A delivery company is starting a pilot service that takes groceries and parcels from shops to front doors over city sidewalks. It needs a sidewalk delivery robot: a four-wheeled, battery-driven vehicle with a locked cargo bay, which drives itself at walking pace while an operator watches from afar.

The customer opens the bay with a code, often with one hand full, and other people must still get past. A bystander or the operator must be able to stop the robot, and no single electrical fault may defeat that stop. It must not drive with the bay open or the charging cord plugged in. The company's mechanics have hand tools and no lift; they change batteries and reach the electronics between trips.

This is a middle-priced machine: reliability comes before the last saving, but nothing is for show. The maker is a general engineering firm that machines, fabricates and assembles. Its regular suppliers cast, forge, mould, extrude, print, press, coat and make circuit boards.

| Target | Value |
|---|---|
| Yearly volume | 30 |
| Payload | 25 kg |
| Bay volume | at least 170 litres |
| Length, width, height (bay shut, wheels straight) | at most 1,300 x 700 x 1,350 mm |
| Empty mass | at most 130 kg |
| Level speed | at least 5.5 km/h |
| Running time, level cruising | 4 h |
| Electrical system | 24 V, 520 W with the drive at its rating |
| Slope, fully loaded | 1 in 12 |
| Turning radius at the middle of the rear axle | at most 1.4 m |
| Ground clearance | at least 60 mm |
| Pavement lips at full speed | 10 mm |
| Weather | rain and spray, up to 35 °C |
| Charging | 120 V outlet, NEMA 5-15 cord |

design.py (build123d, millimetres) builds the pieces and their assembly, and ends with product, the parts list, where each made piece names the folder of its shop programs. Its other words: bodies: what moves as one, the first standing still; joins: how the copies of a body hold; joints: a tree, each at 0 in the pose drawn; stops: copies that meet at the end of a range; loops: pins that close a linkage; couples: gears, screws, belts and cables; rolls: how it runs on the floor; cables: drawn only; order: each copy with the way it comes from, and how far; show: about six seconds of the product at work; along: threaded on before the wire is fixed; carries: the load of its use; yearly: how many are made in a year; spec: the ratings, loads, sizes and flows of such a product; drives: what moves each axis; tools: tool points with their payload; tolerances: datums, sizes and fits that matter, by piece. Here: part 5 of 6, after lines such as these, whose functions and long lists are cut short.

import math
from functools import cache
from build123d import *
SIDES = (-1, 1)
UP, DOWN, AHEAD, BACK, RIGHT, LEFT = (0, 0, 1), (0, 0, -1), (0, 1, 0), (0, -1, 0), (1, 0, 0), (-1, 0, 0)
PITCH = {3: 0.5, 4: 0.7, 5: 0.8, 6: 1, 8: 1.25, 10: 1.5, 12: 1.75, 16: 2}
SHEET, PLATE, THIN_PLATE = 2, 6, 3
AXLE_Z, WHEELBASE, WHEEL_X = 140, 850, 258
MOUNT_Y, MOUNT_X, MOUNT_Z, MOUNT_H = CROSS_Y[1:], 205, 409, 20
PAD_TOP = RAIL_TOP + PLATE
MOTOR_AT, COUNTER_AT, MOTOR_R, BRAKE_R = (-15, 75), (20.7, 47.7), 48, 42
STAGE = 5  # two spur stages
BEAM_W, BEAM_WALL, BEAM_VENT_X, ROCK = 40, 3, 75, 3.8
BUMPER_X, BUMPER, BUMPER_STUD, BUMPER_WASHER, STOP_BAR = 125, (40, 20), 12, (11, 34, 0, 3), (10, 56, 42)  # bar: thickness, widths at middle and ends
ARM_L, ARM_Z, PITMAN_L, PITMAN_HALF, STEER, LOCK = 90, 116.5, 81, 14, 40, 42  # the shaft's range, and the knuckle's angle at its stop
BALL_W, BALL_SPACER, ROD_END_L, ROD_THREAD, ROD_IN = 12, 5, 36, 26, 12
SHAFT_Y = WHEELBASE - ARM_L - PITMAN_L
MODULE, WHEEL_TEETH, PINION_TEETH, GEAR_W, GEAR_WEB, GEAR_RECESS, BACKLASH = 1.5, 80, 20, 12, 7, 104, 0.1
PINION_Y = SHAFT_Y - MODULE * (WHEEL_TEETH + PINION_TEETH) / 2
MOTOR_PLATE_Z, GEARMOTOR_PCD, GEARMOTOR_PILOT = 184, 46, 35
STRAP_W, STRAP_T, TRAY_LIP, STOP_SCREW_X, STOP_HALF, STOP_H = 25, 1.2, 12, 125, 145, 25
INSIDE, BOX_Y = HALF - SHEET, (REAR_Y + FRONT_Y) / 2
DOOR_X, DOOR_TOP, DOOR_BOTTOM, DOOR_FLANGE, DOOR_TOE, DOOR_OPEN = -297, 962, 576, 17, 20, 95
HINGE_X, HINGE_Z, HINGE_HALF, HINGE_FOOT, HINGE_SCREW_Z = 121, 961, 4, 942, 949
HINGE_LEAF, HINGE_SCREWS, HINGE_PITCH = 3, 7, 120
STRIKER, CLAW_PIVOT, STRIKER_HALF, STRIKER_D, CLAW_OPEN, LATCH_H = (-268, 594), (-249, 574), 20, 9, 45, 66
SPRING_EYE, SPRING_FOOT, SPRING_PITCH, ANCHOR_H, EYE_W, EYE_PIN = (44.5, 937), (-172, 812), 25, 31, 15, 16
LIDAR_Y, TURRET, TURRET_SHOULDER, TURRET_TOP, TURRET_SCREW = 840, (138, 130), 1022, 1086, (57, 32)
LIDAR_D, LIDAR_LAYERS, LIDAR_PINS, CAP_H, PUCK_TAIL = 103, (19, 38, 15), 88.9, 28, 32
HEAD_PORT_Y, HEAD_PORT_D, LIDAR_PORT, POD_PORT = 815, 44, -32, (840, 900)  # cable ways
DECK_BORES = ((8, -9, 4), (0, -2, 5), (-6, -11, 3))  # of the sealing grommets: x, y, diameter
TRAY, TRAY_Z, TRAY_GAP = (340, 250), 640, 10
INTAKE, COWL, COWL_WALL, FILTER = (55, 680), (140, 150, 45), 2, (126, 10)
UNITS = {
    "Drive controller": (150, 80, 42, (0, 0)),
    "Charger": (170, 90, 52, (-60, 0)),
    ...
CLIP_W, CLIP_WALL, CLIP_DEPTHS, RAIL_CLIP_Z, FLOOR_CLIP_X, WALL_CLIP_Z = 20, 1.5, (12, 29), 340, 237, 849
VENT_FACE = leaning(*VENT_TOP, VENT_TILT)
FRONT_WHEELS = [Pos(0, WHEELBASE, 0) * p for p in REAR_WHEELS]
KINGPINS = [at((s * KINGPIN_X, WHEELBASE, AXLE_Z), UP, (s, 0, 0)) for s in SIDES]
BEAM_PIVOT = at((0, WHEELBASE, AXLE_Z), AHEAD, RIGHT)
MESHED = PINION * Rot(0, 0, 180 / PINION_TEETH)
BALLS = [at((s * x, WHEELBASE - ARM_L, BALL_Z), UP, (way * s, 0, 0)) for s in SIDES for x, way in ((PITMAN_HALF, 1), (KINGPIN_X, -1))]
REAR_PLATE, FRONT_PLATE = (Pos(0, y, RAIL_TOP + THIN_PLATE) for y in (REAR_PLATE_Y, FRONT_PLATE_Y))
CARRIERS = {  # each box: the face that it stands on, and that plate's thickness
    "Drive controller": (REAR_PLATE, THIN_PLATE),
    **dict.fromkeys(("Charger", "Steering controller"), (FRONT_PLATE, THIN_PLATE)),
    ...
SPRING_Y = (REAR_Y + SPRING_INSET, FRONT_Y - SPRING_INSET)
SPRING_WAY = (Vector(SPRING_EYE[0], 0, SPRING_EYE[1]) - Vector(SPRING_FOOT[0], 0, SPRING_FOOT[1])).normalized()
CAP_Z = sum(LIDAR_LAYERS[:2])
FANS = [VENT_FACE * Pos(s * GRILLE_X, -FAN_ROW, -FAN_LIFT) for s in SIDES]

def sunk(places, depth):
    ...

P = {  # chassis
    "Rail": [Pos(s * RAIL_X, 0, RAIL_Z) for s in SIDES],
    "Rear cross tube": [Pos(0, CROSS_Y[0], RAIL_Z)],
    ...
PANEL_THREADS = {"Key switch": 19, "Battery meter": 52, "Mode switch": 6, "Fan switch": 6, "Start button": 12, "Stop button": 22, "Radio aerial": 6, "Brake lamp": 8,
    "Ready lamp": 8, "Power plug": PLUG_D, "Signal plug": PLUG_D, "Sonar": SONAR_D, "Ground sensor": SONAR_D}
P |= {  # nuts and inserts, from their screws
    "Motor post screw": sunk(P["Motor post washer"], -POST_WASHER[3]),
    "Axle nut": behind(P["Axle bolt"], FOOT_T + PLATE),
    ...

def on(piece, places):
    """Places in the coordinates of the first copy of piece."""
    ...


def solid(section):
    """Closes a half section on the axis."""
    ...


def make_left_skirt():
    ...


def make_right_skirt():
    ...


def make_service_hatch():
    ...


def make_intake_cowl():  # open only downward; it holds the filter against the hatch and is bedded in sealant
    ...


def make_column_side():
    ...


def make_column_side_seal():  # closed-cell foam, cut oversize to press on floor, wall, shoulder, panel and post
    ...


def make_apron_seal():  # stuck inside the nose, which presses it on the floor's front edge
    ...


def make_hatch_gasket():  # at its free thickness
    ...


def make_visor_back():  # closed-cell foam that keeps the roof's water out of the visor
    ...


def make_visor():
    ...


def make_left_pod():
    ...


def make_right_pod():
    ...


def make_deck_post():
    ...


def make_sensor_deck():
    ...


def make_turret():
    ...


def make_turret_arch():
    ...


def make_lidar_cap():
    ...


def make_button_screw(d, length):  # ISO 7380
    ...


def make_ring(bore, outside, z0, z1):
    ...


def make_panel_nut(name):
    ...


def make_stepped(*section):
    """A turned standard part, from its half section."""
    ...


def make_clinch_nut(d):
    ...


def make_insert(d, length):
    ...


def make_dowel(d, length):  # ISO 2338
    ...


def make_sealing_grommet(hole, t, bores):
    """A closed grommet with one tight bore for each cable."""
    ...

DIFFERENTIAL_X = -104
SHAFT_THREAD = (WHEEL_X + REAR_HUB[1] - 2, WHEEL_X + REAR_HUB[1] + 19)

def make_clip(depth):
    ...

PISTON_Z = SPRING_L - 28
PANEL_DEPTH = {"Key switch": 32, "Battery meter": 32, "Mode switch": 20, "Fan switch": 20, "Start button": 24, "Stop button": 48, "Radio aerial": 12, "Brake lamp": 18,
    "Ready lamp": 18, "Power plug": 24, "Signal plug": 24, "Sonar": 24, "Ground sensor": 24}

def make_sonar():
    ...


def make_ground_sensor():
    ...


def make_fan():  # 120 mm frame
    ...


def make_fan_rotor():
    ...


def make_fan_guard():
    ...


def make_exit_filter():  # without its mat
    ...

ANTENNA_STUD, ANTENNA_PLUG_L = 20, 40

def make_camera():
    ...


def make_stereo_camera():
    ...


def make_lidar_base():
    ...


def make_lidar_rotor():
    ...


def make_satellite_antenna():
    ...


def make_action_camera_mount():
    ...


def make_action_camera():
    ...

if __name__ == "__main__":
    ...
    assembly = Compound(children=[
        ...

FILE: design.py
        *[p * make_sealing_grommet(HEAD_PORT_D, PLATE, DECK_BORES) for p in P["Deck grommet"]],  # Deck grommet
        *[p * make_service_hatch() for p in P["Service hatch"]],  # Service hatch
        *[p * make_hatch_gasket() for p in P["Hatch gasket"]],  # Hatch gasket
        *[p * make_button_screw(4, 10) for p in P["Hatch screw"]],  # Hatch screw
        *[p * make_clinch_nut(4) for p in P["Hatch clinch nut"]],  # Hatch clinch nut
        *[p * make_sonar() for p in P["Sonar"]],  # Sonar
        *[p * make_ground_sensor() for p in P["Ground sensor"]],  # Ground sensor
        *[p * make_intake_cowl() for p in P["Intake cowl"]],  # Intake cowl
        *[p * make_stepped(*solid([(FILTER[0] / 2, 0), (FILTER[0] / 2, FILTER[1])])) for p in P["Intake filter"]],  # Intake filter
        *[p * make_insert(4, 6) for p in P["Intake insert"]],  # Intake insert
        *[p * make_fan() for p in P["Column fan"]],  # Column fan
        *[p * make_fan_rotor() for p in P["Column fan rotor"]],  # Column fan rotor
        *[p * make_fan_guard() for p in P["Column fan guard"]],  # Column fan guard
        *[p * make_button_screw(4, 35) for p in P["Column fan screw"]],  # Column fan screw
        *[p * make_exit_filter() for p in P["Exit filter"]],  # Exit filter
        *[p * make_column_side() for p in P["Column side"]],  # Column side
        *[p * make_column_side_seal() for p in P["Column side seal"]],  # Column side seal
        *[p * make_button_screw(5, 16) for p in P["Column side screw"]],  # Column side screw
        *[p * make_apron_seal() for p in P["Apron seal"]],  # Apron seal
        *[p * make_visor() for p in P["Visor"]],  # Visor
        *[p * make_visor_back() for p in P["Visor back"]],  # Visor back
        *[p * make_button_screw(4, 8) for p in P["Visor screw"]],  # Visor screw
        *[p * make_clinch_nut(4) for p in P["Visor clinch nut"]],  # Visor clinch nut
        *[p * make_stereo_camera() for p in P["Stereo camera"]],  # Stereo camera
        *[p * make_button_screw(3, 8) for p in P["Stereo camera screw"]],  # Stereo camera screw
        *[p * make_left_pod() for p in P["Left pod"]],  # Left pod
        *[p * make_right_pod() for p in P["Right pod"]],  # Right pod
        *[p * make_button_screw(4, 8) for p in P["Pod screw"]],  # Pod screw
        *[p * make_insert(4, 6) for p in P["Pod insert"]],  # Pod insert
        *[p * make_camera() for p in P["Corner camera"]],  # Corner camera
        *[p * make_deck_post() for p in P["Deck post"]],  # Deck post
        *[p * make_button_screw(4, 10) for p in P["Deck post screw"]],  # Deck post screw
        *[p * make_sensor_deck() for p in P["Sensor deck"]],  # Sensor deck
        *[p * make_button_screw(4, 14) for p in P["Deck screw"]],  # Deck screw
        *[p * make_turret() for p in P["Turret"]],  # Turret
        *[p * make_turret_arch() for p in P["Turret arch"]],  # Turret arch
        *[p * make_button_screw(4, 12) for p in P["Turret screw"]],  # Turret screw
        *[p * make_insert(4, 6) for p in P["Turret insert"]],  # Turret insert
        *[p * make_lidar_base() for p in P["Lidar base"]],  # Lidar base
        *[p * make_ring(LIDAR_D - 8, LIDAR_D - 2, LIDAR_LAYERS[0], CAP_Z) for p in P["Lidar window"]],  # Lidar window
        *[p * make_stepped((0, CAP_Z), (LIDAR_D / 2, CAP_Z), (LIDAR_D / 2, sum(LIDAR_LAYERS)), (0, sum(LIDAR_LAYERS))) for p in P["Lidar top"]],  # Lidar top
        *[p * make_lidar_rotor() for p in P["Lidar rotor"]],  # Lidar rotor
        *[p * make_button_screw(6.35, 12.7) for p in P["Lidar screw"]],  # Lidar screw
        *[p * make_dowel(4, 8) for p in P["Lidar pin"]],  # Lidar pin
        *[p * make_lidar_cap() for p in P["Lidar cap"]],  # Lidar cap
        *[p * make_satellite_antenna() for p in P["Satellite antenna"]],  # Satellite antenna
        *[p * make_action_camera() for p in P["Action camera"]],  # Action camera
        *[p * make_action_camera_mount() for p in P["Action camera mount"]],  # Action camera mount
        *[p * make_clip(CLIP_DEPTHS[0]) for p in P["Cable clip"]],  # Cable clip
        *[p * make_clip(CLIP_DEPTHS[1]) for p in P["Harness clip"]],  # Harness clip
        *[p * make_left_skirt() for p in P["Left skirt"]],  # Left skirt
        *[p * make_right_skirt() for p in P["Right skirt"]],  # Right skirt
        *[p * make_button_screw(5, 10) for p in P["Skirt screw"]],  # Skirt screw
        *[p * make_clinch_nut(5) for p in P["Skirt clinch nut"]],  # Skirt clinch nut
        *[p * make_panel_nut("Key switch") for p in P["Key switch nut"]],  # Key switch nut
        *[p * make_panel_nut("Battery meter") for p in P["Battery meter nut"]],  # Battery meter nut
        *[p * make_panel_nut("Mode switch") for p in P["Mode switch nut"]],  # Mode switch nut
        *[p * make_panel_nut("Fan switch") for p in P["Fan switch nut"]],  # Fan switch nut
        *[p * make_panel_nut("Start button") for p in P["Start button nut"]],  # Start button nut
        *[p * make_panel_nut("Stop button") for p in P["Stop button nut"]],  # Stop button nut
        *[p * make_panel_nut("Radio aerial") for p in P["Radio aerial nut"]],  # Radio aerial nut
        *[p * make_panel_nut("Brake lamp") for p in P["Brake lamp nut"]],  # Brake lamp nut
        *[p * make_panel_nut("Ready lamp") for p in P["Ready lamp nut"]],  # Ready lamp nut
        *[p * make_panel_nut("Power plug") for p in P["Power plug nut"]],  # Power plug nut
        *[p * make_panel_nut("Signal plug") for p in P["Signal plug nut"]],  # Signal plug nut
        *[p * make_panel_nut("Sonar") for p in P["Sonar nut"]],  # Sonar nut
        *[p * make_panel_nut("Ground sensor") for p in P["Ground sensor nut"]],  # Ground sensor nut
    ])


# ---------------------------------------------------------------- product: pieces

S235, S355, C45, FREE_CUTTING, BRASS = "mild steel S235", "structural steel S355", "steel C45", "free-cutting steel 11SMnPb30", "brass C360"
AL_SHEET, AL_BAR, AL_SECTION, NYLON = "aluminium 5052-H32", "aluminium 6061-T6", "aluminium 6063-T6", "PA12"
STAINLESS, ALLOY_STEEL = "stainless steel 304", "alloy steel 42CrMo4"
WHITE, BLACK, RED, DARK, GREY, ZINC = "white paint", "black paint", "#f04a1c paint", "#25272a plastic", "grey plastic", "zinc steel"
TRANSAXLE = "scooter transaxle: motor 24 V 400 W, gearbox 25:1, differential, brake 9 W"
GEARMOTOR = "planetary gear motor 24 V 40 W 100:1, 7 N m at 40 rpm"
LIMITER = "ball-detent torque limiter 65 x 40, bore 18 with keyway, set to 50 N m, re-engaging every 15 degrees"
FRONT_WHEEL = "scooter front wheel 280 x 84 for two 6004 bearings"
LIDAR_UNIT, FAN_UNIT = "16-beam lidar with its scan motor, 12 V 8 W", "fan 120 x 25 with brushless motor, 24 V 3 W"
COLUMN_FAN = "fan 120 x 25 with brushless motor and tacho signal, 12 V 3 W"
HINGE, GAS_SPRING = "continuous hinge 19 x 3 with one cranked leaf, cut to length and tapped", "gas spring 15/6, 80 N, damped both ways, with eyes"
LATCH = "electric claw latch with reversing gear motor 24 V 12 W, 2 N m, Hall sensor and inside release"
ACTION_CAM, N_PITCH = "battery-powered action camera in its case, with an adhesive mount", 1.06


def made(material, finish):
    return {"material": material, "finish": finish}


def stock(name, finish=None):
    return {"bought": name} | ({"finish": finish} if finish else {"finish": "stainless steel"} if name.startswith("ISO7380") else {})


def bought(name, grams, finish, material, threads=None):
    return {"bought": name, "finish": finish, "material": material} | ({"grams": grams} if grams else {}) | ({"threads": threads} if threads else {})


def thread(male, d, a, b, pitch=None):
    return {"male": male, "d": d, "pitch": pitch or PITCH[d], "from": list(a), "to": list(b)}


def tapped(piece, mouths, d, depth):
    return [thread(False, d, p.position, (p * Pos(0, 0, -depth)).position) for p in on(piece, mouths)]


def unit(name, what, grams, finish):
    x = UNITS[name][0] / 2 - 10
    return bought(what, grams, finish, AL_BAR, [thread(False, 4, (s * x, 0, 0), (s * x, 0, 9)) for s in SIDES])


def fine_pitch(name):
    return 0.75 if PANEL_THREADS[name] < 16 else 1


def fitting(name, what, grams, finish):
    return bought(what, grams, finish, "PA6", [thread(True, PANEL_THREADS[name], (0, 0, 0), (0, 0, -PANEL_DEPTH[name]), fine_pitch(name))])


def panel_nut(name):
    d = PANEL_THREADS[name]
    return bought(f"panel nut M{d}x{fine_pitch(name)}", None, "steel", BRASS, [thread(False, d, (0, 0, 0), (0, 0, 5 if d > 20 else 2.5), fine_pitch(name))])


def bobbin(d, high, stud, length, grams, hardness=""):
    return bought(f"rubber mount {d} x {high} with two M{stud} studs{hardness}", grams, "black rubber", "rubber NR",
        [thread(True, stud, (0, 0, 0), (0, 0, -length)), thread(True, stud, (0, 0, high), (0, 0, high + length))])


def antenna(what, grams):
    return bought(what, grams, "white plastic", "ASA", [thread(True, 16, (0, 0, 0), (0, 0, -ANTENNA_STUD), N_PITCH)])


RIVET_NUT = bought("rivet nut M5, flush head", 2, ZINC, S235, [thread(False, 5, (0, 0, -4), (0, 0, -12))])
SHOULDER_SCREW = bought("shoulder screw ISO 7379 8 x 16, M6 with locking patch", 13, "steel", STAINLESS, [thread(True, 6, (0, 0, -EYE_PIN), (0, 0, -EYE_PIN - 11))])
THICK_WASHER = bought("heavy washer DIN 7349 M10", 12, ZINC, C45)
FAN_GUARD_WIRE = bought("wire finger guard for a 120 mm frame", 22, "chrome", S235)
CAMERA = bought("sealed bullet camera 5 V 1 W, USB", 30, "#15171a plastic", AL_BAR)

PIECES = {
    "Rail": made(S355, BLACK),
    "Rear cross tube": made(S355, BLACK),
    "Front cross tube": made(S355, BLACK),
    "Battery bearer": made(S355, BLACK),
    "Spine tube": made(S355, BLACK),
    "Upright": made(S355, BLACK),
    "Outrigger": made(S355, BLACK),
    "Skirt buffer": bought("ribbed rubber plug for 25 x 25 x 2 tube", 10, "black rubber", "rubber EPDM"),
    "Mount plate": made(S235, BLACK),
    "Axle pad": made(S235, BLACK),
    "Rear fender stay": made(S235, BLACK),
    "Hanger": made(S355, BLACK),
    "Steering base": made(S235, BLACK),
    "Stop bar": made(S355, BLACK),
    "Bump stop": bought("rubber buffer 40 x 20, 70 Shore A, with an M10 stud", 50, "black rubber", "rubber NR", [thread(True, 10, (0, 0, 0), (0, 0, -BUMPER_STUD))]),
    "Bump stop washer": bought("extra large washer ISO 7094 M10", 19, ZINC, S235),
    "Bearer rivet nut": RIVET_NUT,
    "Rail rivet nut": RIVET_NUT,
    "Stay rivet nut": RIVET_NUT,
    "Gearcase": bought(TRANSAXLE, 1100, "#55585c paint", "aluminium A380"),
    "Gearcase cover": bought(TRANSAXLE, 650, "#55585c paint", "aluminium A380"),
    "Left axle tube": bought(TRANSAXLE, 450, BLACK, "aluminium A380", tapped("Left axle tube", sunk(P["Encoder screw"][:2], 4), 4, 9)),
    "Right axle tube": bought(TRANSAXLE, 750, BLACK, "aluminium A380", tapped("Right axle tube", sunk(P["Encoder screw"][2:], 4), 4, 9)),
    "Motor stator": bought(TRANSAXLE, 2700, BLACK, S235, tapped("Motor stator", sunk(P["Vent bracket screw"], SHEET), 5, 11)),
    "Motor rotor": bought(TRANSAXLE, 2300, "copper", S235),
    "Motor brake": bought(TRANSAXLE, 950, "zinc steel", S235),
    "Countershaft": bought(TRANSAXLE, 500, "steel", C45),
    "Differential": bought(TRANSAXLE, 1100, "steel", C45),
    "Left half shaft": bought(TRANSAXLE, 330, "steel", C45, [thread(True, 12, (-SHAFT_THREAD[0], 0, 0), (-SHAFT_THREAD[1], 0, 0))]),
    "Right half shaft": bought(TRANSAXLE, 700, "steel", C45, [thread(True, 12, (SHAFT_THREAD[0], 0, 0), (SHAFT_THREAD[1], 0, 0))]),
    "Axle bearing": bought(TRANSAXLE, 40, "steel", "bearing steel 100Cr6"),
    "Axle seal": bought(TRANSAXLE, 4, "black rubber", "rubber NBR"),
    "Axle bolt": stock("ISO4762 M8x30"),
    "Axle nut": stock("ISO7040 M8"),
    "Encoder ring": bought("magnetic encoder ring 22 x 49, 76 poles of 2 mm", 50, "dark grey plastic", S235),
    "Encoder head": bought("magnetic encoder read head 5 V, quadrature, for 2 mm poles at a gap of 0.1 to 1 mm", 25, DARK, "PA6"),
    "Encoder screw": stock("ISO4762 M4x10"),
    "Wheel key": bought("parallel key DIN 6885 A 5x5x32", 6, "steel", C45),
    "Rear rim": bought("scooter drive wheel 280 x 84, bore 17 with keyway", 1150, BLACK, "aluminium A380"),
    "Rear tyre": bought("scooter drive wheel 280 x 84, bore 17 with keyway", 1300, "#26272a rubber", "rubber NR"),
    "Rear wheel washer": stock("ISO7089 M12"),
    "Rear wheel nut": stock("ISO7040 M12"),
    "Left fender": made(NYLON, RED),
    "Right fender": made(NYLON, RED),
    "Fender insert": stock("INSERT M5x7"),
    "Fender screw": stock("ISO7380 M5x12"),
    "Front beam": made(S355, BLACK),
    "Pivot boss": made(S355, BLACK),
    "Beam bush": bought("flanged solid bronze bush 16 x 20 x 22 with graphite plugs, 100 MPa", 22, "bronze", "phosphor bronze"),
    "Beam pin": made(ALLOY_STEEL, ZINC),
    "Beam washer": stock("ISO7089 M12"),
    "Beam nut": stock("ISO7040 M12"),
    "Yoke": made(S355, BLACK),
    "Knuckle": made(S355, ZINC),
    "Stub axle": made(S355, ZINC),
    "Steering arm": made(S355, ZINC),
    "Fender tab": made(S235, ZINC),
    "Front fender stay": made(S235, ZINC),
    "Pivot bush": bought("flanged oil-filled sintered bronze bush 12 x 16 x 17", 14, "bronze", "sintered bronze"),
    "Pivot pin": made(ALLOY_STEEL, ZINC),
    "Pivot washer": stock("ISO7089 M10"),
    "Pivot nut": stock("ISO7040 M10"),
    "Front rim": bought(FRONT_WHEEL, 1080, BLACK, "aluminium A380"),
    "Front tyre": bought(FRONT_WHEEL, 1300, "#26272a rubber", "rubber NR"),
    "Hub bearing inner ring": stock("BEARING 6004"),
    "Hub bearing outer ring": stock("BEARING 6004"),
    "Hub spacer": made(FREE_CUTTING, ZINC),
    "Front wheel washer": THICK_WASHER,
    "Front wheel nut": stock("ISO7040 M10"),
    "Bearing housing": made(AL_BAR, "aluminium"),
    "Housing screw": stock("ISO4762 M6x16"),
    "Shaft bearing inner ring": stock("BEARING 6202"),
    "Shaft bearing outer ring": stock("BEARING 6202"),
    "Shaft spacer": made(FREE_CUTTING, ZINC),
    "Steering shaft": made(C45, ZINC),
    "Shaft washer": THICK_WASHER,
    "Shaft nut": stock("ISO7040 M10"),
    "Pitman arm": made(S235, ZINC),
    "Steering gear": made(C45, ZINC),
    "Pitman screw": stock("ISO4762 M6x16"),
    "Pitman pin": stock("ISO2338 5x16"),
    "Gear screw": stock("ISO4762 M4x14"),
    "Limiter hub": bought(LIMITER, 350, "blackened steel", C45),
    "Limiter flange": bought(LIMITER, 200, "blackened steel", C45, tapped("Limiter flange", sunk(P["Gear screw"], GEAR_WEB), 4, 9)),
    "Limiter key": bought("parallel key DIN 6885 A 6x6x28", 7.5, "steel", C45),
    "Limiter nut": stock("ISO4035 M16"),
    "Magnet holder": made(BRASS, "brass"),
    "Encoder magnet": bought("neodymium disc magnet 6 x 3, diametrically magnetised", 0.6, "chrome", "NdFeB"),
    "Rod end": bought("rod end ISO 12240-4 K, female M8", 32, ZINC, C45, [thread(False, 8, (ROD_END_L, 0, 0), (ROD_END_L - 17, 0, 0))]),
    "Rod end ball": bought("rod end ISO 12240-4 K, female M8", 10, "steel", "bearing steel 100Cr6"),
    "Tie rod": made(C45, ZINC),
    "Tie rod nut": stock("ISO4035 M8"),
    "Ball spacer": made(FREE_CUTTING, ZINC),
    "Ball screw": stock("ISO7380 M8x35"),
    "Ball nut": stock("ISO7040 M8"),
    "Motor post": made(AL_BAR, "aluminium"),
    "Gear case": made(NYLON, DARK),
    "Gear case seal": bought("lip seal DIN 3760 45 x 55 x 5", 6, "black rubber", "rubber NBR"),
    "Gear case gasket": made("foam", "black rubber"),
    "Motor plate": made(AL_BAR, "aluminium"),
    "Motor post washer": bought("heavy washer DIN 7349 M6", 4.6, ZINC, C45),
    "Motor post screw": stock("ISO4762 M6x16"),
    "Steering gearmotor": bought(GEARMOTOR, 1500, "steel", S235, tapped("Steering gearmotor", sunk(P["Gearmotor screw"], PLATE), 5, 10)),
    "Steering gearmotor shaft": bought(GEARMOTOR, 50, "steel", C45),
    "Gearmotor screw": stock("ISO4762 M5x14"),
    "Pinion": made(C45, ZINC),
    "Pinion key": bought("parallel key DIN 6885 A 4x4x20", 2.5, "steel", C45),
    "Pinion set screw": stock("ISO4026 M5x6"),
    "Encoder housing": made(AL_BAR, "aluminium"),
    "Encoder housing screw": stock("ISO4762 M4x10"),
    "Steering encoder": bought("absolute magnetic encoder 5 V, 12 bit", 45, DARK, AL_BAR),
    "Steering encoder screw": stock("ISO4762 M4x10"),
    "Battery tray": made(AL_SHEET, BLACK),
    "Battery": bought("sealed lead battery 12 V 45 Ah, 197 x 165 x 170", 13500, "dark grey plastic", "ABS"),
    "Battery fuse": bought("covered post clamp with two fuses, 32 V 80 A and 15 A", 110, "#b02020 plastic", BRASS),
    "Battery terminal": bought("covered post clamp 100 A", 35, DARK, BRASS),
    "Earth lug": bought("serrated ring terminal M6, 2.5 mm2", 2, "steel", BRASS),
    "Earth stud": stock("STUD M6x12"),
    "Earth nut": stock("ISO7040 M6"),
    "Earth screw": stock("ISO4762 M6x8"),
    "Battery strap": bought("webbing strap 25 mm with cam buckle, 2.5 kN", 55, "black fabric", "webbing") | {"flexible": True},
    "Battery stop": made(AL_SHEET, BLACK),
    "Battery stop screw": stock("ISO4762 M5x16"),
    "Rear equipment plate": made(AL_SHEET, BLACK),
    "Front equipment plate": made(AL_SHEET, BLACK),
    "Plate screw": stock("ISO4762 M5x16"),
    "Drive controller": unit("Drive controller", "sealed IP65 scooter motor controller 24 V 70 A with enable input and 15 A fused outlet, CAN", 600, BLACK),

    "Charger": unit("Charger", "sealed onboard charger 120 V to 24 V 8 A, earthed, with input fuse and a drive-inhibit contact that mains opens", 1300, BLACK),
    "Steering controller": unit("Steering controller", "sealed IP65 DC servo controller 24 V 15 A, CAN", 160, "aluminium"),
    "Fuse box": unit("Fuse box", "blade fuse box 32 V 100 A, seven ways with negative bus and key relay", 215, DARK),
    "Safety relay": unit("Safety relay", "two-channel safety relay 24 V 2 W with test pulses and cross-fault detection, two 6 A outputs, ISO 13849 category 3", 170,
        "#e0b820 plastic"),
    "Contactor": unit("Contactor", "contactor 24 V 100 A, coil 3 W, with precharge resistor and mirror contact", 300, DARK),
    "Inertial unit": unit("Inertial unit", "inertial measurement unit 5 V, CAN", 40, "#d9772b paint"),
    "Radio stop": unit("Radio stop", "radio stop receiver 24 V 1 W with two force-guided contacts", 70, DARK),
    "Converter": unit("Converter", "adjustable DC converter 24 V to 5-19 V 100 W", 260, "aluminium"),
    "Computer": unit("Computer", "GPU computer 19 V 40 W in a finned case, with a 12 V fan output", 1700, BLACK),
    "Router": unit("Router", "LTE and Wi-Fi router with gigabit switch 12 V 7 W", 300, "aluminium"),
    "Satellite receiver": unit("Satellite receiver", "GNSS receiver 5 V 1 W, USB", 90, DARK),
    "Lidar interface": unit("Lidar interface", "sealed lidar interface box 12 V, Ethernet", 110, DARK),
    "Rear unit screw": stock("ISO7380 M4x10"),
    "Front unit screw": stock("ISO7380 M4x10"),
    "Console unit screw": stock("ISO7380 M4x8"),
    "Tray unit screw": stock("ISO7380 M4x8"),
    "Deck unit screw": stock("ISO7380 M4x12"),
    "Vent plate": made(AL_SHEET, WHITE),
    "Vent bracket": made(S235, BLACK),
    "Vent stay": made(S235, BLACK),
    "Vent stay screw": stock("ISO7380 M5x16", "blackened steel"),
    "Vent clinch nut": stock("CLINCH M5"),
    "Vent bracket screw": stock("ISO7380 M5x10"),
    "Vent screw": stock("ISO7380 M5x8"),
    "Fan": bought(FAN_UNIT, 110, DARK, "PBT-GF30"),
    "Fan rotor": bought(FAN_UNIT, 60, DARK, "PBT-GF30"),
    "Fan standoff": stock("STANDOFF M4x12", WHITE),
    "Fan guard": FAN_GUARD_WIRE,
    "Fan screw": stock("ISO7380 M4x35"),
    "Fan switch": fitting("Fan switch", "toggle switch on-off 28 V 5 A", 8, "chrome"),
    "Rubber mount": bobbin(30, MOUNT_H, 8, 18, 45, ", 55 Shore A"),
    "Upper mount nut": stock("ISO7040 M8"),
    "Lower mount nut": stock("ISO7040 M8"),
    "Mount tab": made(AL_SHEET, "aluminium"),
    "Left sill": made(AL_SECTION, "aluminium"),
    "Right sill": made(AL_SECTION, "aluminium"),
    "Floor bearer": made(AL_SECTION, "aluminium"),
    "Front bearer": made(AL_SECTION, "aluminium"),
    "Bulkhead": made(AL_SHEET, "aluminium"),
    "Column post": made(AL_SECTION, "aluminium"),
    "Floor rivet nut": RIVET_NUT,
    "Post rivet nut": RIVET_NUT,
    "Cargo floor": made(AL_SHEET, WHITE),
    "Floor screw": stock("ISO7380 M5x16"),
    "Side wall": made(AL_SHEET, WHITE),
    "Rear wall": made(AL_SHEET, WHITE),
    "Front wall": made(AL_SHEET, WHITE),
    "Hood screw": stock("ISO7380 M5x8"),
    "Hood clinch nut": stock("CLINCH M5"),
    "Door": made(AL_SHEET, WHITE),
    "Hinge leaf": bought(HINGE, 850, WHITE, STAINLESS, tapped("Hinge leaf", sunk(P["Hinge seat screw"], SHEET), 4, HINGE_LEAF)),
    "Hinge door leaf": bought(HINGE, 390, WHITE, STAINLESS, tapped("Hinge door leaf", sunk(P["Hinge screw"], SHEET), 3, HINGE_LEAF)),
    "Hinge seal": bought("EPDM foam sealing tape 5 x 3, self-adhesive", 2, "black rubber", "foam"),
    "Hinge screw": stock("ISO7380 M3x5"),
    "Hinge seat screw": stock("ISO7380 M4x6"),
    "Spring bracket": made(AL_SHEET, WHITE),
    "Spring bracket screw": stock("ISO7380 M4x8"),
    "Spring bracket clinch nut": stock("CLINCH M4"),
    "Spring anchor": made(AL_SHEET, WHITE),
    "Gas spring tube": bought(GAS_SPRING, 85, BLACK, S235),
    "Gas spring rod": bought(GAS_SPRING, 55, "chrome", C45),
    "Eye screw": SHOULDER_SCREW,
    "Eye washer": bought("large washer ISO 7093 M6", 2.8, "stainless steel", STAINLESS),
    "Eye clinch nut": stock("CLINCH M6"),
    "Striker bracket": made(AL_SHEET, WHITE),
    "Striker sleeve": made(FREE_CUTTING, ZINC),
    "Striker washer": stock("ISO7089 M6"),
    "Striker screw": stock("ISO4762 M6x60"),
    "Striker nut": stock("ISO7040 M6"),
    "Latch": bought(LATCH, 320, DARK, "PA6-GF30"),
    "Latch claw": bought(LATCH, 20, ZINC, C45),
    "Latch stud": stock("STUD M4x16", WHITE),
    "Latch nut": stock("ISO10511 M4"),
    "Latch guard": made(NYLON, DARK),
    "Door switch": bought("sealed reed safety switch 24 V 0.1 A, two contacts, closed within 15 mm of its magnet", 12, DARK, "ABS"),
    "Door magnet": bought("cased actuating magnet 32 x 12 x 10", 14, DARK, "ABS"),
    "Door pull": made(NYLON, DARK),
    "Door display": bought("5 inch touch display 5 V 3 W, USB", 180, "#2c3a4a plastic", "PC"),
    "Lift pocket": made(NYLON, DARK),
    "End seal": bought("push-on trim seal for 2 mm sheet with a soft hollow 10 mm EPDM foam bulb, 30 N/m at 3 mm", 55, "black rubber", "foam"),
    "Ledge seal": bought("soft hollow D seal 9 x 9 of EPDM foam, 30 N/m at 3 mm, self-adhesive", 20, "black rubber", "foam"),
    "Floor liner": made("foam", GREY),
    "Side liner": made("foam", GREY),
    "Rear liner": made("foam", GREY),
    "Front liner": made("foam", GREY),
    "Wall grommet": bought("rubber grommet 14 x 20 for 2 mm sheet", 3, "black rubber", "rubber EPDM"),
    "Power grommet": bought("split sealing grommet IP65 for three 4 mm cables, hole 20", 4, "black rubber", "rubber EPDM"),
    "Signal grommet": bought("split sealing grommet IP65 for two 4 mm cables, hole 20", 4, "black rubber", "rubber EPDM"),
    "Console": made(AL_SHEET, WHITE),
    "Bulkhead seal": bought("EPDM foam sealing tape 10 x 3, self-adhesive", 3, "black rubber", "foam"),
    "Cheek": made(AL_SHEET, WHITE),
    "Cheek screw": stock("ISO7380 M4x8"),
    "Cheek clinch nut": stock("CLINCH M4"),
    "Left switch panel": made(AL_SHEET, WHITE),
    "Right switch panel": made(AL_SHEET, WHITE),
    "Panel gasket": made("foam", "white rubber"),
    "Panel screw": stock("ISO7380 M3x8"),
    "Panel clinch nut": stock("CLINCH M3"),
    "Guard loop": made(S235, BLACK),
    "Guard loop screw": stock("ISO7380 M4x8"),
    "Key switch": fitting("Key switch", "key switch 24 V 4 A with rubber cap", 45, DARK),
    "Breaker": bought("panel-mount thermal circuit breaker 48 V 60 A, switchable", 110, "#33342f plastic", "bakelite"),
    "Breaker screw": stock("ISO7380 M4x14"),
    "Breaker nut": stock("ISO10511 M4"),
    "Stud boot": bought("insulating boot for an M6 stud", 3, "red rubber", "rubber EPDM"),
    "Battery meter": fitting("Battery meter", "battery monitor 24 V, 52 mm", 70, "#6d7780 plastic"),
    "Meter gasket": bought("flat gasket 52 x 55 x 1", 1, "black rubber", "rubber EPDM"),
    "Mode switch": fitting("Mode switch", "toggle switch on-off-on 28 V 5 A", 8, "chrome"),
    "Start button": fitting("Start button", "lit push button 12 mm 24 V 2 A", 10, "#2a7fd4 plastic"),
    "Stop button": fitting("Stop button", "emergency stop button 22 mm 24 V 6 A, two break contacts", 60, "#f4604e plastic"),
    "Radio aerial": fitting("Radio aerial", "right-angle whip aerial 900 MHz with bulkhead socket", 15, DARK),
    "Brake lamp": fitting("Brake lamp", "panel LED 8 mm 24 V, red", 4, "#a05a60 plastic"),
    "Ready lamp": fitting("Ready lamp", "panel LED 8 mm 24 V, green", 4, "#4fd08a plastic"),
    "Power plug": fitting("Power plug", "keyed bulkhead connector, 4 poles 60 A", 90, DARK),
    "Signal plug": fitting("Signal plug", "keyed bulkhead connector, 24 poles 5 A", 70, DARK),
    "Interface board": made("FR4", "green plastic"),
    "Board standoff": stock("STANDOFF M3x10"),
    "Board screw": stock("ISO7380 M3x8"),
    "Inlet bracket": made(AL_SHEET, "aluminium"),
    "Mains inlet": bought("flanged inlet NEMA 5-15 125 V 15 A with sprung lid, terminal cover and cord grip", 80, "white plastic", "PA6 V0"),
    "Inlet screw": stock("ISO7380 M3x8"),
    "Inlet clinch nut": stock("CLINCH M3"),
    "Inlet bracket screw": stock("ISO7380 M4x8"),
    "Inlet bracket clinch nut": stock("CLINCH M4"),
    "Cord switch": bought("sealed reed switch 24 V 1 A, closed within 15 mm of its magnet", 12, DARK, "ABS"),
    "Cord magnet": bought("cased actuating magnet 32 x 12 x 10", 14, DARK, "ABS"),
    "Cord grommet": bought("rubber grommet 3 x 8 for 2 mm sheet", 1, "black rubber", "rubber EPDM"),
    "Camera housing": made(NYLON, DARK),
    "Rear camera": CAMERA,
    "Camera screw": stock("ISO7380 M4x40"),
    "Camera clinch nut": stock("CLINCH M4"),
    "Coax grommet": bought("rubber grommet 5 x 10 for a 4 mm wall", 1, "black rubber", "rubber EPDM"),
    "Antenna plate": made(AL_SHEET, WHITE),
    "Antenna plate screw": stock("ISO7380 M4x12", WHITE),
    "Antenna plate insert": stock("INSERT M4x6"),
    "Antenna": antenna("LTE antenna with N stud, 70 high", 110),
    "Short antenna": antenna("Wi-Fi antenna with N stud, 50 high", 85),
    "Antenna nut": bought("flanged nut 5/8-24", 14, "steel", BRASS, [thread(False, 16, (0, 0, 0), (0, 0, 5), N_PITCH)]),
    "Antenna plug": bought("N plug with boot for coaxial cable", 30, "#55585c paint", BRASS, [thread(False, 16, (0, 0, 0), (0, 0, 9), N_PITCH)]),
    "Electronics tray": made(AL_SHEET, "aluminium"),
    "Tray isolator": bobbin(12, TRAY_GAP, 4, 8, 5),
    "Tray clinch nut": stock("CLINCH M4"),
    "Tray nut": stock("ISO10511 M4"),
    "Front panel": made(AL_SHEET, WHITE),
    "Front panel screw": stock("ISO7380 M5x16"),
    "Column screw": stock("ISO7380 M5x8"),
    "Column clinch nut": stock("CLINCH M5"),
    "Shoulder grommet": bought("split sealing grommet IP65 for nine cables, hole 44 in 2 mm sheet", 13, "black rubber", "rubber EPDM"),
    "Deck grommet": bought("split sealing grommet IP65 for three cables, hole 44 in 6 mm plate", 20, "black rubber", "rubber EPDM"),
    "Service hatch": made(AL_SHEET, WHITE),
    "Hatch gasket": made("foam", "black rubber"),
    "Hatch screw": stock("ISO7380 M4x10", WHITE),
    "Hatch clinch nut": stock("CLINCH M4"),
    "Sonar": fitting("Sonar", "ultrasonic range sensor 5 V, sealed", 25, DARK),
    "Ground sensor": fitting("Ground sensor", "time-of-flight range sensor 5 V, 60 degree field, sealed, with angled head", 30, DARK),
    "Intake cowl": made(NYLON, WHITE),
    "Intake filter": bought("filter mat G3 of open-cell foam, 126 x 10", 5, "dark grey rubber", "foam"),
    "Intake insert": stock("INSERT M4x6"),
    "Column fan": bought(COLUMN_FAN, 110, DARK, "PBT-GF30"),
    "Column fan rotor": bought(COLUMN_FAN, 60, DARK, "PBT-GF30"),
    "Column fan guard": FAN_GUARD_WIRE,
    "Column fan screw": stock("ISO7380 M4x35"),
    "Exit filter": bought("snap-in louvred exit filter IP54 with mat and gasket, cut-out 92 x 92", 55, GREY, "ABS"),
    "Column side": made(AL_SHEET, "aluminium"),
    "Column side seal": made("foam", "black rubber"),
    "Column side screw": stock("ISO7380 M5x16"),
    "Apron seal": bought("EPDM foam sealing tape 6 x 6, self-adhesive", 3, "black rubber", "foam"),
    "Visor": made(AL_SHEET, BLACK),
    "Visor back": made("foam", "black rubber"),
    "Visor screw": stock("ISO7380 M4x8"),
    "Visor clinch nut": stock("CLINCH M4"),
    "Stereo camera": bought("stereo camera 5 V 2 W, USB", 160, DARK, AL_BAR, tapped("Stereo camera", sunk(P["Stereo camera screw"], SHEET), 3, 8)),
    "Stereo camera screw": stock("ISO7380 M3x8"),
    "Left pod": made(NYLON, DARK),
    "Right pod": made(NYLON, DARK),
    "Pod screw": stock("ISO7380 M4x8"),
    "Pod insert": stock("INSERT M4x6"),
    "Corner camera": CAMERA,
    "Deck post": made(AL_BAR, "aluminium"),
    "Deck post screw": stock("ISO7380 M4x10"),
    "Sensor deck": made(AL_SHEET, WHITE),
    "Deck screw": stock("ISO7380 M4x14"),
    "Turret": made(NYLON, "#1878c0 paint"),
    "Turret arch": made(AL_SHEET, WHITE),
    "Turret screw": stock("ISO7380 M4x12"),
    "Turret insert": stock("INSERT M4x6"),
    "Lidar base": bought(LIDAR_UNIT, 300, "aluminium", AL_BAR, [thread(False, 6.35, (0, 0, 0), (0, 0, 9), 1.27)]),
    "Lidar window": bought(LIDAR_UNIT, 60, "#10222b plastic", "PC"),
    "Lidar top": bought(LIDAR_UNIT, 120, "aluminium", AL_BAR),
    "Lidar rotor": bought(LIDAR_UNIT, 350, BLACK, AL_BAR),
    "Lidar screw": bought("button head screw 1/4-20 x 1/2", 5, "steel", "stainless steel 304", [thread(True, 6.35, (0, 0, 0), (0, 0, -12.7), 1.27)]),
    "Lidar pin": stock("ISO2338 4x8"),
    "Lidar cap": made(NYLON, WHITE),
    "Satellite antenna": bought("GNSS puck antenna, adhesive", 50, DARK, "ABS"),
    "Action camera": bought(ACTION_CAM, 140, "#4a4d50 plastic", "PC"),
    "Action camera mount": bought(ACTION_CAM, 30, DARK, "PC"),
    "Cable clip": bought("self-adhesive clip 20 x 12", 1.5, DARK, "PA6"),
    "Harness clip": bought("self-adhesive clip 20 x 29", 2.2, DARK, "PA6"),
    "Left skirt": made(AL_SHEET, WHITE),
    "Right skirt": made(AL_SHEET, WHITE),
    "Skirt screw": stock("ISO7380 M5x10", WHITE),
    "Skirt clinch nut": stock("CLINCH M5"),
    "Key switch nut": panel_nut("Key switch"),
    "Battery meter nut": panel_nut("Battery meter"),
    "Mode switch nut": panel_nut("Mode switch"),
    "Fan switch nut": panel_nut("Fan switch"),
    "Start button nut": panel_nut("Start button"),
    "Stop button nut": panel_nut("Stop button"),
    "Radio aerial nut": panel_nut("Radio aerial"),
    "Brake lamp nut": panel_nut("Brake lamp"),
    "Ready lamp nut": panel_nut("Ready lamp"),
    "Power plug nut": panel_nut("Power plug"),
    "Signal plug nut": panel_nut("Signal plug"),
    "Sonar nut": panel_nut("Sonar"),
    "Ground sensor nut": panel_nut("Ground sensor"),
}
for piece_name, piece in PIECES.items():
    if "bought" not in piece:
        piece["folder"] = piece_name.lower().replace(" ", "_")


def copies(*names, only=None):
    """The copies of these pieces; only: their numbers."""
    return [f"{name}-{k}" for name in names for k in only or range(1, len(P[name]) + 1)]


# ---------------------------------------------------------------- product: bodies and joints

BODIES = {"chassis": ["Rail-1"], "differential": ["Differential-1"], "countershaft": ["Countershaft-1"], "motor rotor": ["Motor rotor-1"]}
BODIES["front beam"] = copies("Front beam", "Pivot boss", "Yoke", "Beam bush", "Pivot pin", "Pivot washer", "Pivot nut")
BALL_PARTS = ("Rod end ball", "Ball spacer", "Ball screw", "Ball nut")
BODIES["steering shaft"] = copies("Steering shaft", "Shaft bearing inner ring", "Shaft spacer", "Shaft washer", "Shaft nut", "Pitman arm", "Pitman screw", "Pitman pin",
    "Limiter hub", "Limiter key", "Limiter nut", "Magnet holder", "Encoder magnet") + copies(*BALL_PARTS, only=(1, 3))
BODIES["steering shaft"] += copies("Limiter flange", "Steering gear", "Gear screw")  # they slip on the hub only under a blow
BODIES["steering pinion"] = copies("Pinion", "Pinion key", "Pinion set screw", "Steering gearmotor shaft")
BODIES["door"] = copies("Door", "Hinge door leaf", "Spring bracket", "Spring bracket screw", "Spring bracket clinch nut", "Striker bracket", "Striker sleeve",
    "Striker washer", "Striker screw", "Striker nut", "Door pull", "Door display", "Door magnet", "Hinge screw")
BODIES["door"] += copies("Eye screw", "Eye washer", "Eye clinch nut", only=(3, 4)) + copies("Cable clip", only=(5, 6))
BODIES["latch claw"], BODIES["lidar rotor"], BODIES["column fan"] = ["Latch claw-1"], ["Lidar rotor-1"], ["Column fan rotor-1"]


def joint(name, kind, base, moves, point, axis, **more):
    return {"name": name, "type": kind, "on": base, "moves": moves, "at": list(point), "axis": list(axis), **more}


def z_of(place):
    return Plane(place).z_dir


JOINTS = [
    joint("differential", "hinge", "chassis", "differential", (DIFFERENTIAL_X, 0, AXLE_Z), LEFT),
    joint("countershaft", "hinge", "chassis", "countershaft", (DIFFERENTIAL_X, COUNTER_AT[0], AXLE_Z + COUNTER_AT[1]), LEFT),
    joint("motor rotor", "hinge", "chassis", "motor rotor", (0, MOTOR_AT[0], AXLE_Z + MOTOR_AT[1]), LEFT),
    joint("beam pivot", "hinge", "chassis", "front beam", BEAM_PIVOT.position, AHEAD, range=[-ROCK, ROCK], holds_by="load"),
    joint("steering", "hinge", "chassis", "steering shaft", (0, SHAFT_Y, PAD_TOP), UP, range=[-STEER, STEER]),
    joint("steering pinion", "hinge", "chassis", "steering pinion", (0, PINION_Y, MOTOR_PLATE_Z), UP),
    joint("latch", "hinge", "chassis", "latch claw", P["Latch"][0].position, AHEAD, range=[0, CLAW_OPEN]),
    joint("door", "hinge", "chassis", "door", (HINGE_X, BOX_Y, HINGE_Z), AHEAD, range=[0, DOOR_OPEN], after={"latch": CLAW_OPEN},
        holds_by=["Gas spring tube-1", "Gas spring rod-1"]),  # the latch holds it shut, the gas in both springs holds it open
    joint("lidar", "hinge", "chassis", "lidar rotor", (0, LIDAR_Y, TURRET_TOP + LIDAR_LAYERS[0] + 10), UP),
    joint("column fan", "hinge", "chassis", "column fan", (P["Column fan"][0] * Pos(0, 0, -12)).position, AHEAD),
]
FAN_JOINTS, FAN_DRIVE = ("left fan", "right fan", "column fan"), {"rated": 0.008, "peak": 0.015, "speed": 15000, "brake": False}
LOOPS, DRIVES = [], [
    {"joint": "differential", "by": ["Motor stator-1", "Motor rotor-1"], "rated": 28, "peak": 64, "speed": 720, "brake": True},  # 1.27 N m at 3,000 rpm through 25:1 at 88%
    {"joint": "steering", "by": copies("Steering gearmotor", "Steering gearmotor shaft"), "rated": 26, "peak": 45, "speed": 60, "brake": False},  # 7 N m through 4:1 at 93%
    {"joint": "latch", "by": ["Latch-1", "Latch claw-1"], "rated": 2, "peak": 3, "speed": 90, "brake": False},
    {"joint": "lidar", "by": ["Lidar base-1", "Lidar rotor-1"], "rated": 0.01, "peak": 0.03, "speed": 3600, "brake": False},
    {"joint": "column fan", "by": copies("Column fan", "Column fan rotor"), **FAN_DRIVE},
]
for k, side, end in ((1, "left", "rear"), (2, "right", "front")):
    one, two, four = (k,), (2 * k - 1, 2 * k), (2 * k + 3, 2 * k + 4)
    BODIES[f"rear {side} wheel"] = [f"{side.title()} half shaft-1", *copies("Encoder ring", "Wheel key", "Rear rim", "Rear tyre", "Rear wheel washer", "Rear wheel nut",
        only=one)]
    BODIES[f"{side} knuckle"] = [
        *copies("Knuckle", "Stub axle", "Steering arm", "Fender tab", "Hub spacer", "Front wheel washer", "Front wheel nut", only=one),
        *copies("Front fender stay", "Pivot bush", "Hub bearing inner ring", only=two), *copies("Fender screw", "Fender insert", only=four),
        *copies(*BALL_PARTS, only=(2 * k,)), f"{side.title()} fender-2",
    ]
    BODIES[f"front {side} wheel"] = copies("Front rim", "Front tyre", only=one) + copies("Hub bearing outer ring", only=two)
    BODIES[f"{side} tie rod"] = copies("Tie rod", only=one) + copies("Rod end", "Tie rod nut", only=two)
    BODIES[f"{side} fan"] = copies("Fan rotor", only=one)
    BODIES[f"{end} spring rod"], BODIES[f"{end} spring tube"] = copies("Gas spring rod", only=one), copies("Gas spring tube", only=one)
    foot, eye = ((x, SPRING_Y[k - 1], z) for x, z in (SPRING_FOOT, SPRING_EYE))
    JOINTS += [
        joint(f"rear {side} wheel", "hinge", "chassis", f"rear {side} wheel", P["Axle bearing"][k - 1].position, LEFT),
        joint(f"{side} kingpin", "hinge", "front beam", f"{side} knuckle", KINGPINS[k - 1].position, UP),
        joint(f"front {side} wheel", "hinge", f"{side} knuckle", f"front {side} wheel", FRONT_WHEELS[k - 1].position, LEFT),
        joint(f"{side} tie rod", "ball", "steering shaft", f"{side} tie rod", BALLS[2 * k - 2].position, UP),
        joint(f"{side} fan", "hinge", "chassis", f"{side} fan", (FANS[k - 1] * Pos(0, 0, -12)).position, z_of(VENT_FACE)),
        joint(f"{end} spring foot", "hinge", "chassis", f"{end} spring rod", foot, AHEAD),
        joint(f"{end} spring stroke", "slide", f"{end} spring rod", f"{end} spring tube", Vector(foot) + SPRING_WAY * PISTON_Z, SPRING_WAY),
    ]
    LOOPS += [
        {"between": [f"{side} tie rod", f"{side} knuckle"], "type": "ball", "at": list(BALLS[2 * k - 1].position), "axis": UP},
        {"between": [f"{end} spring tube", "door"], "at": eye, "axis": AHEAD},
    ]
    DRIVES.append({"joint": f"{side} fan", "by": copies("Fan", "Fan rotor", only=one), **FAN_DRIVE})

COUPLES = [
    *({"follows": f"rear {side} wheel", "drive": "differential", "ratio": 1, "between": [f"{side.title()} half shaft-1", "Differential-1"], "unit": True}
        for side in ("left", "right")),
    {"follows": "countershaft", "drive": "differential", "ratio": -STAGE, "between": ["Countershaft-1", "Differential-1"], "unit": True},
    {"follows": "motor rotor", "drive": "countershaft", "ratio": -STAGE, "between": ["Motor rotor-1", "Countershaft-1"], "unit": True},
    {"follows": "steering pinion", "drive": "steering", "ratio": -WHEEL_TEETH / PINION_TEETH, "between": ["Pinion-1", "Steering gear-1"]},
]


# ---------------------------------------------------------------- product: joins


def place_of(copy):
    name, _, k = copy.rpartition("-")
    return P[name][int(k) - 1]


def to_all(how, a, b):
    return [[x, y, how] for x in a for y in b]


def to_nearest(how, a, b):
    return [[x, min(b, key=lambda y: (place_of(x).position - place_of(y).position).length), how] for x in a]


SILL_CLINCH = [copies("Cheek clinch nut", only=range(k, k + 3)) + copies("Skirt clinch nut", only=range(j, j + 4)) for k, j in ((1, 1), (6, 8))]
CLINCHED = {  # what is pressed into each sheet or section: after coating, but into the spring anchors before they are welded on
    "Left sill-1": SILL_CLINCH[0],
    "Right sill-1": SILL_CLINCH[1],
    "Console-1": copies("Cheek clinch nut", only=(4, 5, 9, 10)) + copies("Panel clinch nut", "Board standoff") + ["Earth stud-1"],
    "Front equipment plate-1": ["Earth stud-2"],
    "Front panel-1": copies("Skirt clinch nut", only=(5, 6, 7, 12, 13, 14)) + copies("Column clinch nut", "Hatch clinch nut"),
    "Rear wall-1": copies("Hood clinch nut", only=(1, 2)) + copies("Camera clinch nut"),
    "Front wall-1": copies("Hood clinch nut", only=(3, 4)) + copies("Tray clinch nut"),
    "Cargo floor-1": copies("Latch stud"),
    "Side wall-1": copies("Hood clinch nut", only=(5, 6, 7)),
    "Spring bracket-1": copies("Spring bracket clinch nut", only=range(1, 5)) + ["Eye clinch nut-3"],
    "Spring bracket-2": copies("Spring bracket clinch nut", only=range(5, 9)) + ["Eye clinch nut-4"],
    "Spring anchor-1": ["Eye clinch nut-1"],
    "Spring anchor-2": ["Eye clinch nut-2"],
    "Vent plate-1": copies("Fan standoff"),
    "Vent bracket-1": copies("Vent clinch nut"),
    "Inlet bracket-1": copies("Inlet clinch nut"),
    "Visor-1": copies("Visor clinch nut"),
}
JOINS = [
    # MIG fillets on the steel chassis
    *to_all("weld", copies("Rear cross tube", "Front cross tube", "Battery bearer"), copies("Rail")),
    *to_all("weld", copies("Spine tube", "Steering base"), ["Front cross tube-1"]),
    *to_all("weld", copies("Hanger", "Steering base", "Stop bar"), copies("Spine tube")),
    *to_nearest("weld", copies("Upright", "Axle pad"), copies("Rail")),
    *to_nearest("weld", copies("Mount plate", "Outrigger"), copies("Upright")),
    *to_nearest("weld", copies("Rear fender stay"), copies("Axle pad")),
    *to_all("weld", copies("Pivot boss", "Yoke"), copies("Front beam")),
    *to_nearest("weld", copies("Stub axle", "Steering arm", "Fender tab"), copies("Knuckle")),
    *to_nearest("weld", copies("Front fender stay", only=(1, 3)), copies("Steering arm")),
    *to_nearest("weld", copies("Front fender stay", only=(2, 4)), copies("Fender tab")),
    # TIG fillets on the body frame
    *to_all("weld", copies("Floor bearer", "Front bearer", "Bulkhead"), copies("Left sill", "Right sill")),
    *to_all("weld", copies("Column post"), copies("Front bearer")),
    *to_nearest("weld", copies("Mount tab"), copies("Floor bearer")),
    # spot welds on laps of sheet
    *to_all("weld", copies("Rear wall", "Front wall"), copies("Side wall")),
    ["Spring anchor-1", "Rear wall-1", "weld"], ["Spring anchor-2", "Front wall-1", "weld"], ["Striker bracket-1", "Door-1", "weld"],
    # pressed in
    *([nut, sheet, "press"] for sheet, nuts in CLINCHED.items() for nut in nuts),
    *to_all("press", copies("Inlet bracket clinch nut"), ["Console-1"]),
    *to_nearest("crimp", copies("Bearer rivet nut"), copies("Battery bearer")),
    *to_nearest("crimp", copies("Rail rivet nut"), copies("Rail")),
    ["Stay rivet nut-1", "Rear cross tube-1", "crimp"],
    *to_nearest("crimp", copies("Floor rivet nut"), copies("Floor bearer")),
    *to_nearest("crimp", copies("Post rivet nut"), copies("Column post")),
    *to_nearest("press", copies("Fender insert"), copies("Left fender", "Right fender")),
    *to_nearest("press", copies("Pod insert"), copies("Left pod", "Right pod")),
    *to_all("press", copies("Turret insert"), ["Turret-1"]),
    *to_all("press", copies("Intake insert"), ["Intake cowl-1"]),
    *to_all("press", copies("Antenna plate insert"), ["Camera housing-1"]),
    # bushes, bearings, pin, plugs, grommets and clamps
    *to_nearest("press", copies("Pivot bush"), copies("Knuckle")),
    *to_all("press", copies("Beam bush"), ["Pivot boss-1"]),
    *to_nearest("press", copies("Hub bearing outer ring"), copies("Front rim")),
    *to_all("press", copies("Shaft bearing outer ring"), ["Bearing housing-1"]),
    *to_all("press", copies("Pitman pin"), copies("Steering shaft", "Pitman arm")),
    ["Gear case seal-1", "Gear case-1", "press"],
    *to_nearest("press", copies("Skirt buffer"), copies("Outrigger")),
    *([grommet, sheet, "snap"] for grommet, sheet in zip(copies("Wall grommet"), copies("Rear wall", "Front wall", "Cargo floor", "Visor", "Visor"))),
    *to_all("snap", ["Power grommet-1", *copies("Signal grommet", only=(1, 2))], ["Bulkhead-1"]),
    *to_all("snap", ["Power grommet-2", "Signal grommet-3", *copies("Exit filter")], ["Cargo floor-1"]),
    *to_all("press", copies("Stud boot"), ["Breaker-1"]),
    *to_all("snap", copies("Coax grommet"), ["Camera housing-1"]),
    ["Shoulder grommet-1", "Front panel-1", "snap"], ["Deck grommet-1", "Sensor deck-1", "snap"], ["Cord grommet-1", "Console-1", "snap"],
    ["End seal-1", "Rear wall-1", "clamp"], ["End seal-2", "Front wall-1", "clamp"],
    *to_nearest("clamp", copies("Battery fuse", "Battery terminal"), copies("Battery")),
    # Each battery stands between the tray's lips and stops; its strap runs through two slots and pulls it down on the tray.
    *to_all("rests", copies("Battery"), ["Battery tray-1"]), *to_nearest("tie", copies("Battery strap"), copies("Battery")),
    # adhesive tape, sealant and retaining compound
    ["Encoder ring-1", "Left half shaft-1", "glue"], ["Encoder ring-2", "Right half shaft-1", "glue"],
    *to_all("glue", copies("Lidar pin"), ["Turret-1"]),
    *to_nearest("glue", copies("Cable clip", only=range(1, 5)), copies("Upright")),
    *to_all("glue", copies("Cable clip", only=(5, 6)), ["Door-1"]),
    *to_all("glue", copies("Cable clip", only=(7, 8, 9)) + copies("Panel gasket", "Bulkhead seal"), ["Console-1"]),
    ["Cord switch-1", "Inlet bracket-1", "glue"], ["Cord magnet-1", "Mains inlet-1", "glue"],
    ["Hatch gasket-1", "Service hatch-1", "glue"], ["Visor back-1", "Front panel-1", "glue"],
    *to_nearest("glue", copies("Harness clip", only=range(1, 7)), copies("Floor bearer")),
    *to_all("glue", copies("Harness clip", only=range(7, 11)), ["Side liner-1"]),
    *to_all("glue", copies("Door pull", "Door display", "Door magnet"), ["Door-1"]),
    *to_all("glue", ["Lift pocket-1", "Rear liner-1"], ["Rear wall-1"]),
    ["Front liner-1", "Front wall-1", "glue"], ["Hinge seal-1", "Hinge leaf-1", "glue"],
    *to_all("glue", copies("Floor liner", "Ledge seal", "Door switch"), ["Cargo floor-1"]), ["Apron seal-1", "Front panel-1", "glue"],
    *to_nearest("glue", copies("Column side seal"), copies("Column side")),
    *to_nearest("glue", copies("Corner camera"), copies("Left pod", "Right pod")),
    ["Side liner-1", "Side wall-1", "glue"], ["Rear camera-1", "Camera housing-1", "glue"], ["Turret arch-1", "Turret-1", "glue"],
    ["Encoder magnet-1", "Magnet holder-1", "glue"], ["Magnet holder-1", "Steering shaft-1", "glue"], ["Gear case gasket-1", "Gear case-1", "glue"],
    ["Lidar cap-1", "Lidar top-1", "glue"], ["Satellite antenna-1", "Lidar cap-1", "glue"], ["Action camera mount-1", "Sensor deck-1", "glue"],
]


# ---------------------------------------------------------------- product: order of assembly
# Every screw without a lock nut is set in medium thread locker, which also seals those that pass through the roof.
# The hinge's leaves, the hood's foot, the bulkhead's edges, the camera housing and the shoulder's flange are bedded in sealant;
# the console's top flange, cheeks, switches, lamps and aerial, the column posts' front faces and the encoder housing in one that doesn't set.
# The floor's notches round the posts are filled with sealant.


def put(what, way=None, travel=60):
    return {"put": what} | ({"from": list(way), "travel": travel} if way is not None else {})


def axial(what, travel=30, sense=1):
    """Steps for copies that come along their own z axis; those of one direction go in together."""
    ways = {}
    for copy in what:
        ways.setdefault(tuple(round(v, 4) + 0.0 for v in z_of(place_of(copy)) * sense), []).append(copy)
    return [put(names, way, travel) for way, names in ways.items()]


def screws(*names, only=None, travel=45):
    return [step for name in names for step in axial(copies(name, only=only), travel)]


def group(name, steps, way, travel=300):
    return [{"group": name, "steps": steps}, put([f"@{name}"], way, travel)]


def clinched(sheet):
    return axial(CLINCHED[sheet], 14)


def boxes(carrier, screw):
    names = [name for name, (face, _) in CARRIERS.items() if face is carrier]
    return [put(copies(*names), z_of(carrier), 120), *screws(screw)]


def fitted(*names):
    """Panel parts go in from the front, their nuts from behind."""
    return [*screws(*names, travel=60), *screws(*(f"{name} nut" for name in names), travel=60)]


CHASSIS_STEPS = [
    put(["Rail-1"]), put(copies("Rear cross tube", "Front cross tube", "Battery bearer"), RIGHT), put(["Rail-2"], RIGHT), put(copies("Spine tube"), AHEAD),
    put(copies("Upright", "Axle pad", "Hanger", "Steering base"), UP), put(copies("Mount plate", "Rear fender stay"), UP), put(["Stop bar-1"], DOWN), *screws("Outrigger"),
    *screws("Bearer rivet nut", "Rail rivet nut", "Stay rivet nut", "Skirt buffer"), *screws("Earth lug", only=(3,)), *screws("Earth screw"),
    *screws("Bump stop washer", "Bump stop"),
]
REAR_STEPS = [
    put([copy for name, piece in PIECES.items() if piece.get("bought") == TRANSAXLE for copy in copies(name)], UP, 350),
    *screws("Axle bolt", "Axle nut"), *screws("Encoder ring", travel=100), put(copies("Encoder head", "Wheel key"), UP), *screws("Encoder screw"),
    *(put(copies("Rear rim", "Rear tyre", only=(k,)), way, 120) for k, way in ((1, LEFT), (2, RIGHT))), *screws("Rear wheel washer", "Rear wheel nut"),
]
FRONT_STEPS = [
    *group("front beam", [put(["Front beam-1"]), put(["Pivot boss-1"], AHEAD), put(["Yoke-1"], LEFT), put(["Yoke-2"], RIGHT), *screws("Beam bush")], UP),
    *screws("Beam pin", travel=140), *screws("Beam washer", "Beam nut"),
]
WHEEL_STEPS, TIE_STEPS = [], []
for k, side, way in ((1, "left", LEFT), (2, "right", RIGHT)):
    one, (a, b) = (k,), (2 * k - 1, 2 * k)
    inward = tuple(-v for v in way)
    FRONT_STEPS += group(f"{side} knuckle", [
        put([f"Knuckle-{k}"]), put([f"Stub axle-{k}"], way), put([f"Steering arm-{k}"], BACK), put([f"Fender tab-{k}"], AHEAD),
        put(copies("Front fender stay", only=(a, b)), UP), *screws("Pivot bush", only=(a, b)),
    ], way, 100)
    FRONT_STEPS += screws("Pivot pin", "Pivot washer", "Pivot nut", only=one, travel=90)
    TIE_STEPS += [put([f"Ball spacer-{b}"], UP), *group(f"{side} tie rod", [
        put([f"Tie rod-{k}"]), put([f"Tie rod nut-{a}"], inward), put([f"Tie rod nut-{b}"], way),
        put(copies("Rod end", "Rod end ball", only=(a,)), inward), put(copies("Rod end", "Rod end ball", only=(b,)), way),
    ], UP, 150), *screws("Ball screw", "Ball nut", only=(b,)), put([f"Ball spacer-{a}"], UP)]
    rings = ("Hub bearing inner ring", "Hub bearing outer ring")
    WHEEL_STEPS += group(f"front {side} wheel", [
        put(copies("Front rim", "Front tyre", only=one)), put(copies(*rings, only=(a,)), inward), put([f"Hub spacer-{k}"], way), put(copies(*rings, only=(b,)), way),
    ], way, 120)
    WHEEL_STEPS += screws("Front wheel washer", "Front wheel nut", only=one)
    for n, axle in enumerate(("rear", "front")):
        pair = (4 * n + a, 4 * n + b)
        WHEEL_STEPS += group(f"{axle} {side} fender", [put([f"{side.title()} fender-{n + 1}"]), *screws("Fender insert", only=pair)], UP, 200)
        WHEEL_STEPS += screws("Fender screw", only=pair, travel=20)
SHAFT_RINGS = ("Shaft bearing inner ring", "Shaft bearing outer ring")
STEERING_STEPS = [
    *group("bearing housing", [put(["Bearing housing-1"]), put(copies(*SHAFT_RINGS, only=(1,)), DOWN), put(["Shaft spacer-1"], UP),
        put(copies(*SHAFT_RINGS, only=(2,)), UP)], UP),
    *screws("Housing screw"), *TIE_STEPS,
    *group("steering shaft", [
        put(["Steering shaft-1"]), put(["Pitman arm-1"], DOWN, 90), put(["Pitman pin-1"], DOWN, 90), *screws("Pitman screw", travel=90), put(["Limiter key-1"], RIGHT, 20),
        *screws("Magnet holder", "Encoder magnet"),
    ], UP),
    *screws("Shaft washer", "Shaft nut"), *screws("Ball screw", "Ball nut", only=(1, 3)),
    put(copies("Motor post"), UP), *screws("Motor post washer", "Motor post screw", only=range(1, 5)),
    *group("gear case", [put(["Gear case-1"]), put(["Gear case seal-1"], UP), put(["Gear case gasket-1"], UP)], UP, 100),
    *group("steering gear", [put(["Steering gear-1"]), put(copies("Limiter hub", "Limiter flange"), UP), *screws("Gear screw")], UP, 100),
    *screws("Limiter nut"),  # the case is then packed with grease
    *group("steering drive", [
        put(["Motor plate-1"]), put(copies("Steering gearmotor", "Steering gearmotor shaft"), UP), *screws("Gearmotor screw"),
        put(["Pinion key-1"], Plane(MESHED).x_dir, 20), put(["Pinion-1"], DOWN), *screws("Pinion set screw"),
    ], UP),
    *screws("Motor post washer", "Motor post screw", only=range(5, 9)),
    *screws("Encoder housing", "Encoder housing screw", "Steering encoder", "Steering encoder screw", travel=70),
]
SUPPLY_STEPS = [
    *group("drive controller", [put(["Rear equipment plate-1"]), *boxes(REAR_PLATE, "Rear unit screw")], UP, 350),
    *group("charger", [put(["Front equipment plate-1"]), *clinched("Front equipment plate-1"), *screws("Earth lug", "Earth nut", only=(2,)),
        *boxes(FRONT_PLATE, "Front unit screw")], UP, 350),
    *screws("Plate screw"), put(["Battery tray-1"], UP, 350), put(copies("Battery stop"), UP, 350), *screws("Battery stop screw"),
    *screws("Cable clip", only=range(1, 5)),
    *group("vent bracket", [put(["Vent bracket-1"]), *clinched("Vent bracket-1")], z_of(VENT_FACE), 100), *screws("Vent bracket screw", travel=90),
    *group("vent plate", [
        put(["Vent plate-1"]), *clinched("Vent plate-1"), *(put(copies("Fan", "Fan rotor", only=(k,)), -z_of(VENT_FACE)) for k in (1, 2)),
        *screws("Fan guard"), put(["Vent stay-1"], -z_of(VENT_FACE)), *screws("Fan screw"), *fitted("Fan switch"),
    ], -Plane(VENT_FACE).y_dir, 100),
    *screws("Vent screw", "Vent stay screw"),
]
BATTERY_STEPS = [  # they are changed the same way, with one skirt off; the fuses go in last of all
    *({"put": [f"Battery-{k}"], "path": [[0, 0, TRAY_LIP], [s * 320, 0, 0]]} for k, s in enumerate(SIDES, 1)),
    {"put": copies("Battery strap"), "in_place": "threaded"}, *screws("Battery terminal", "Battery fuse"),
]
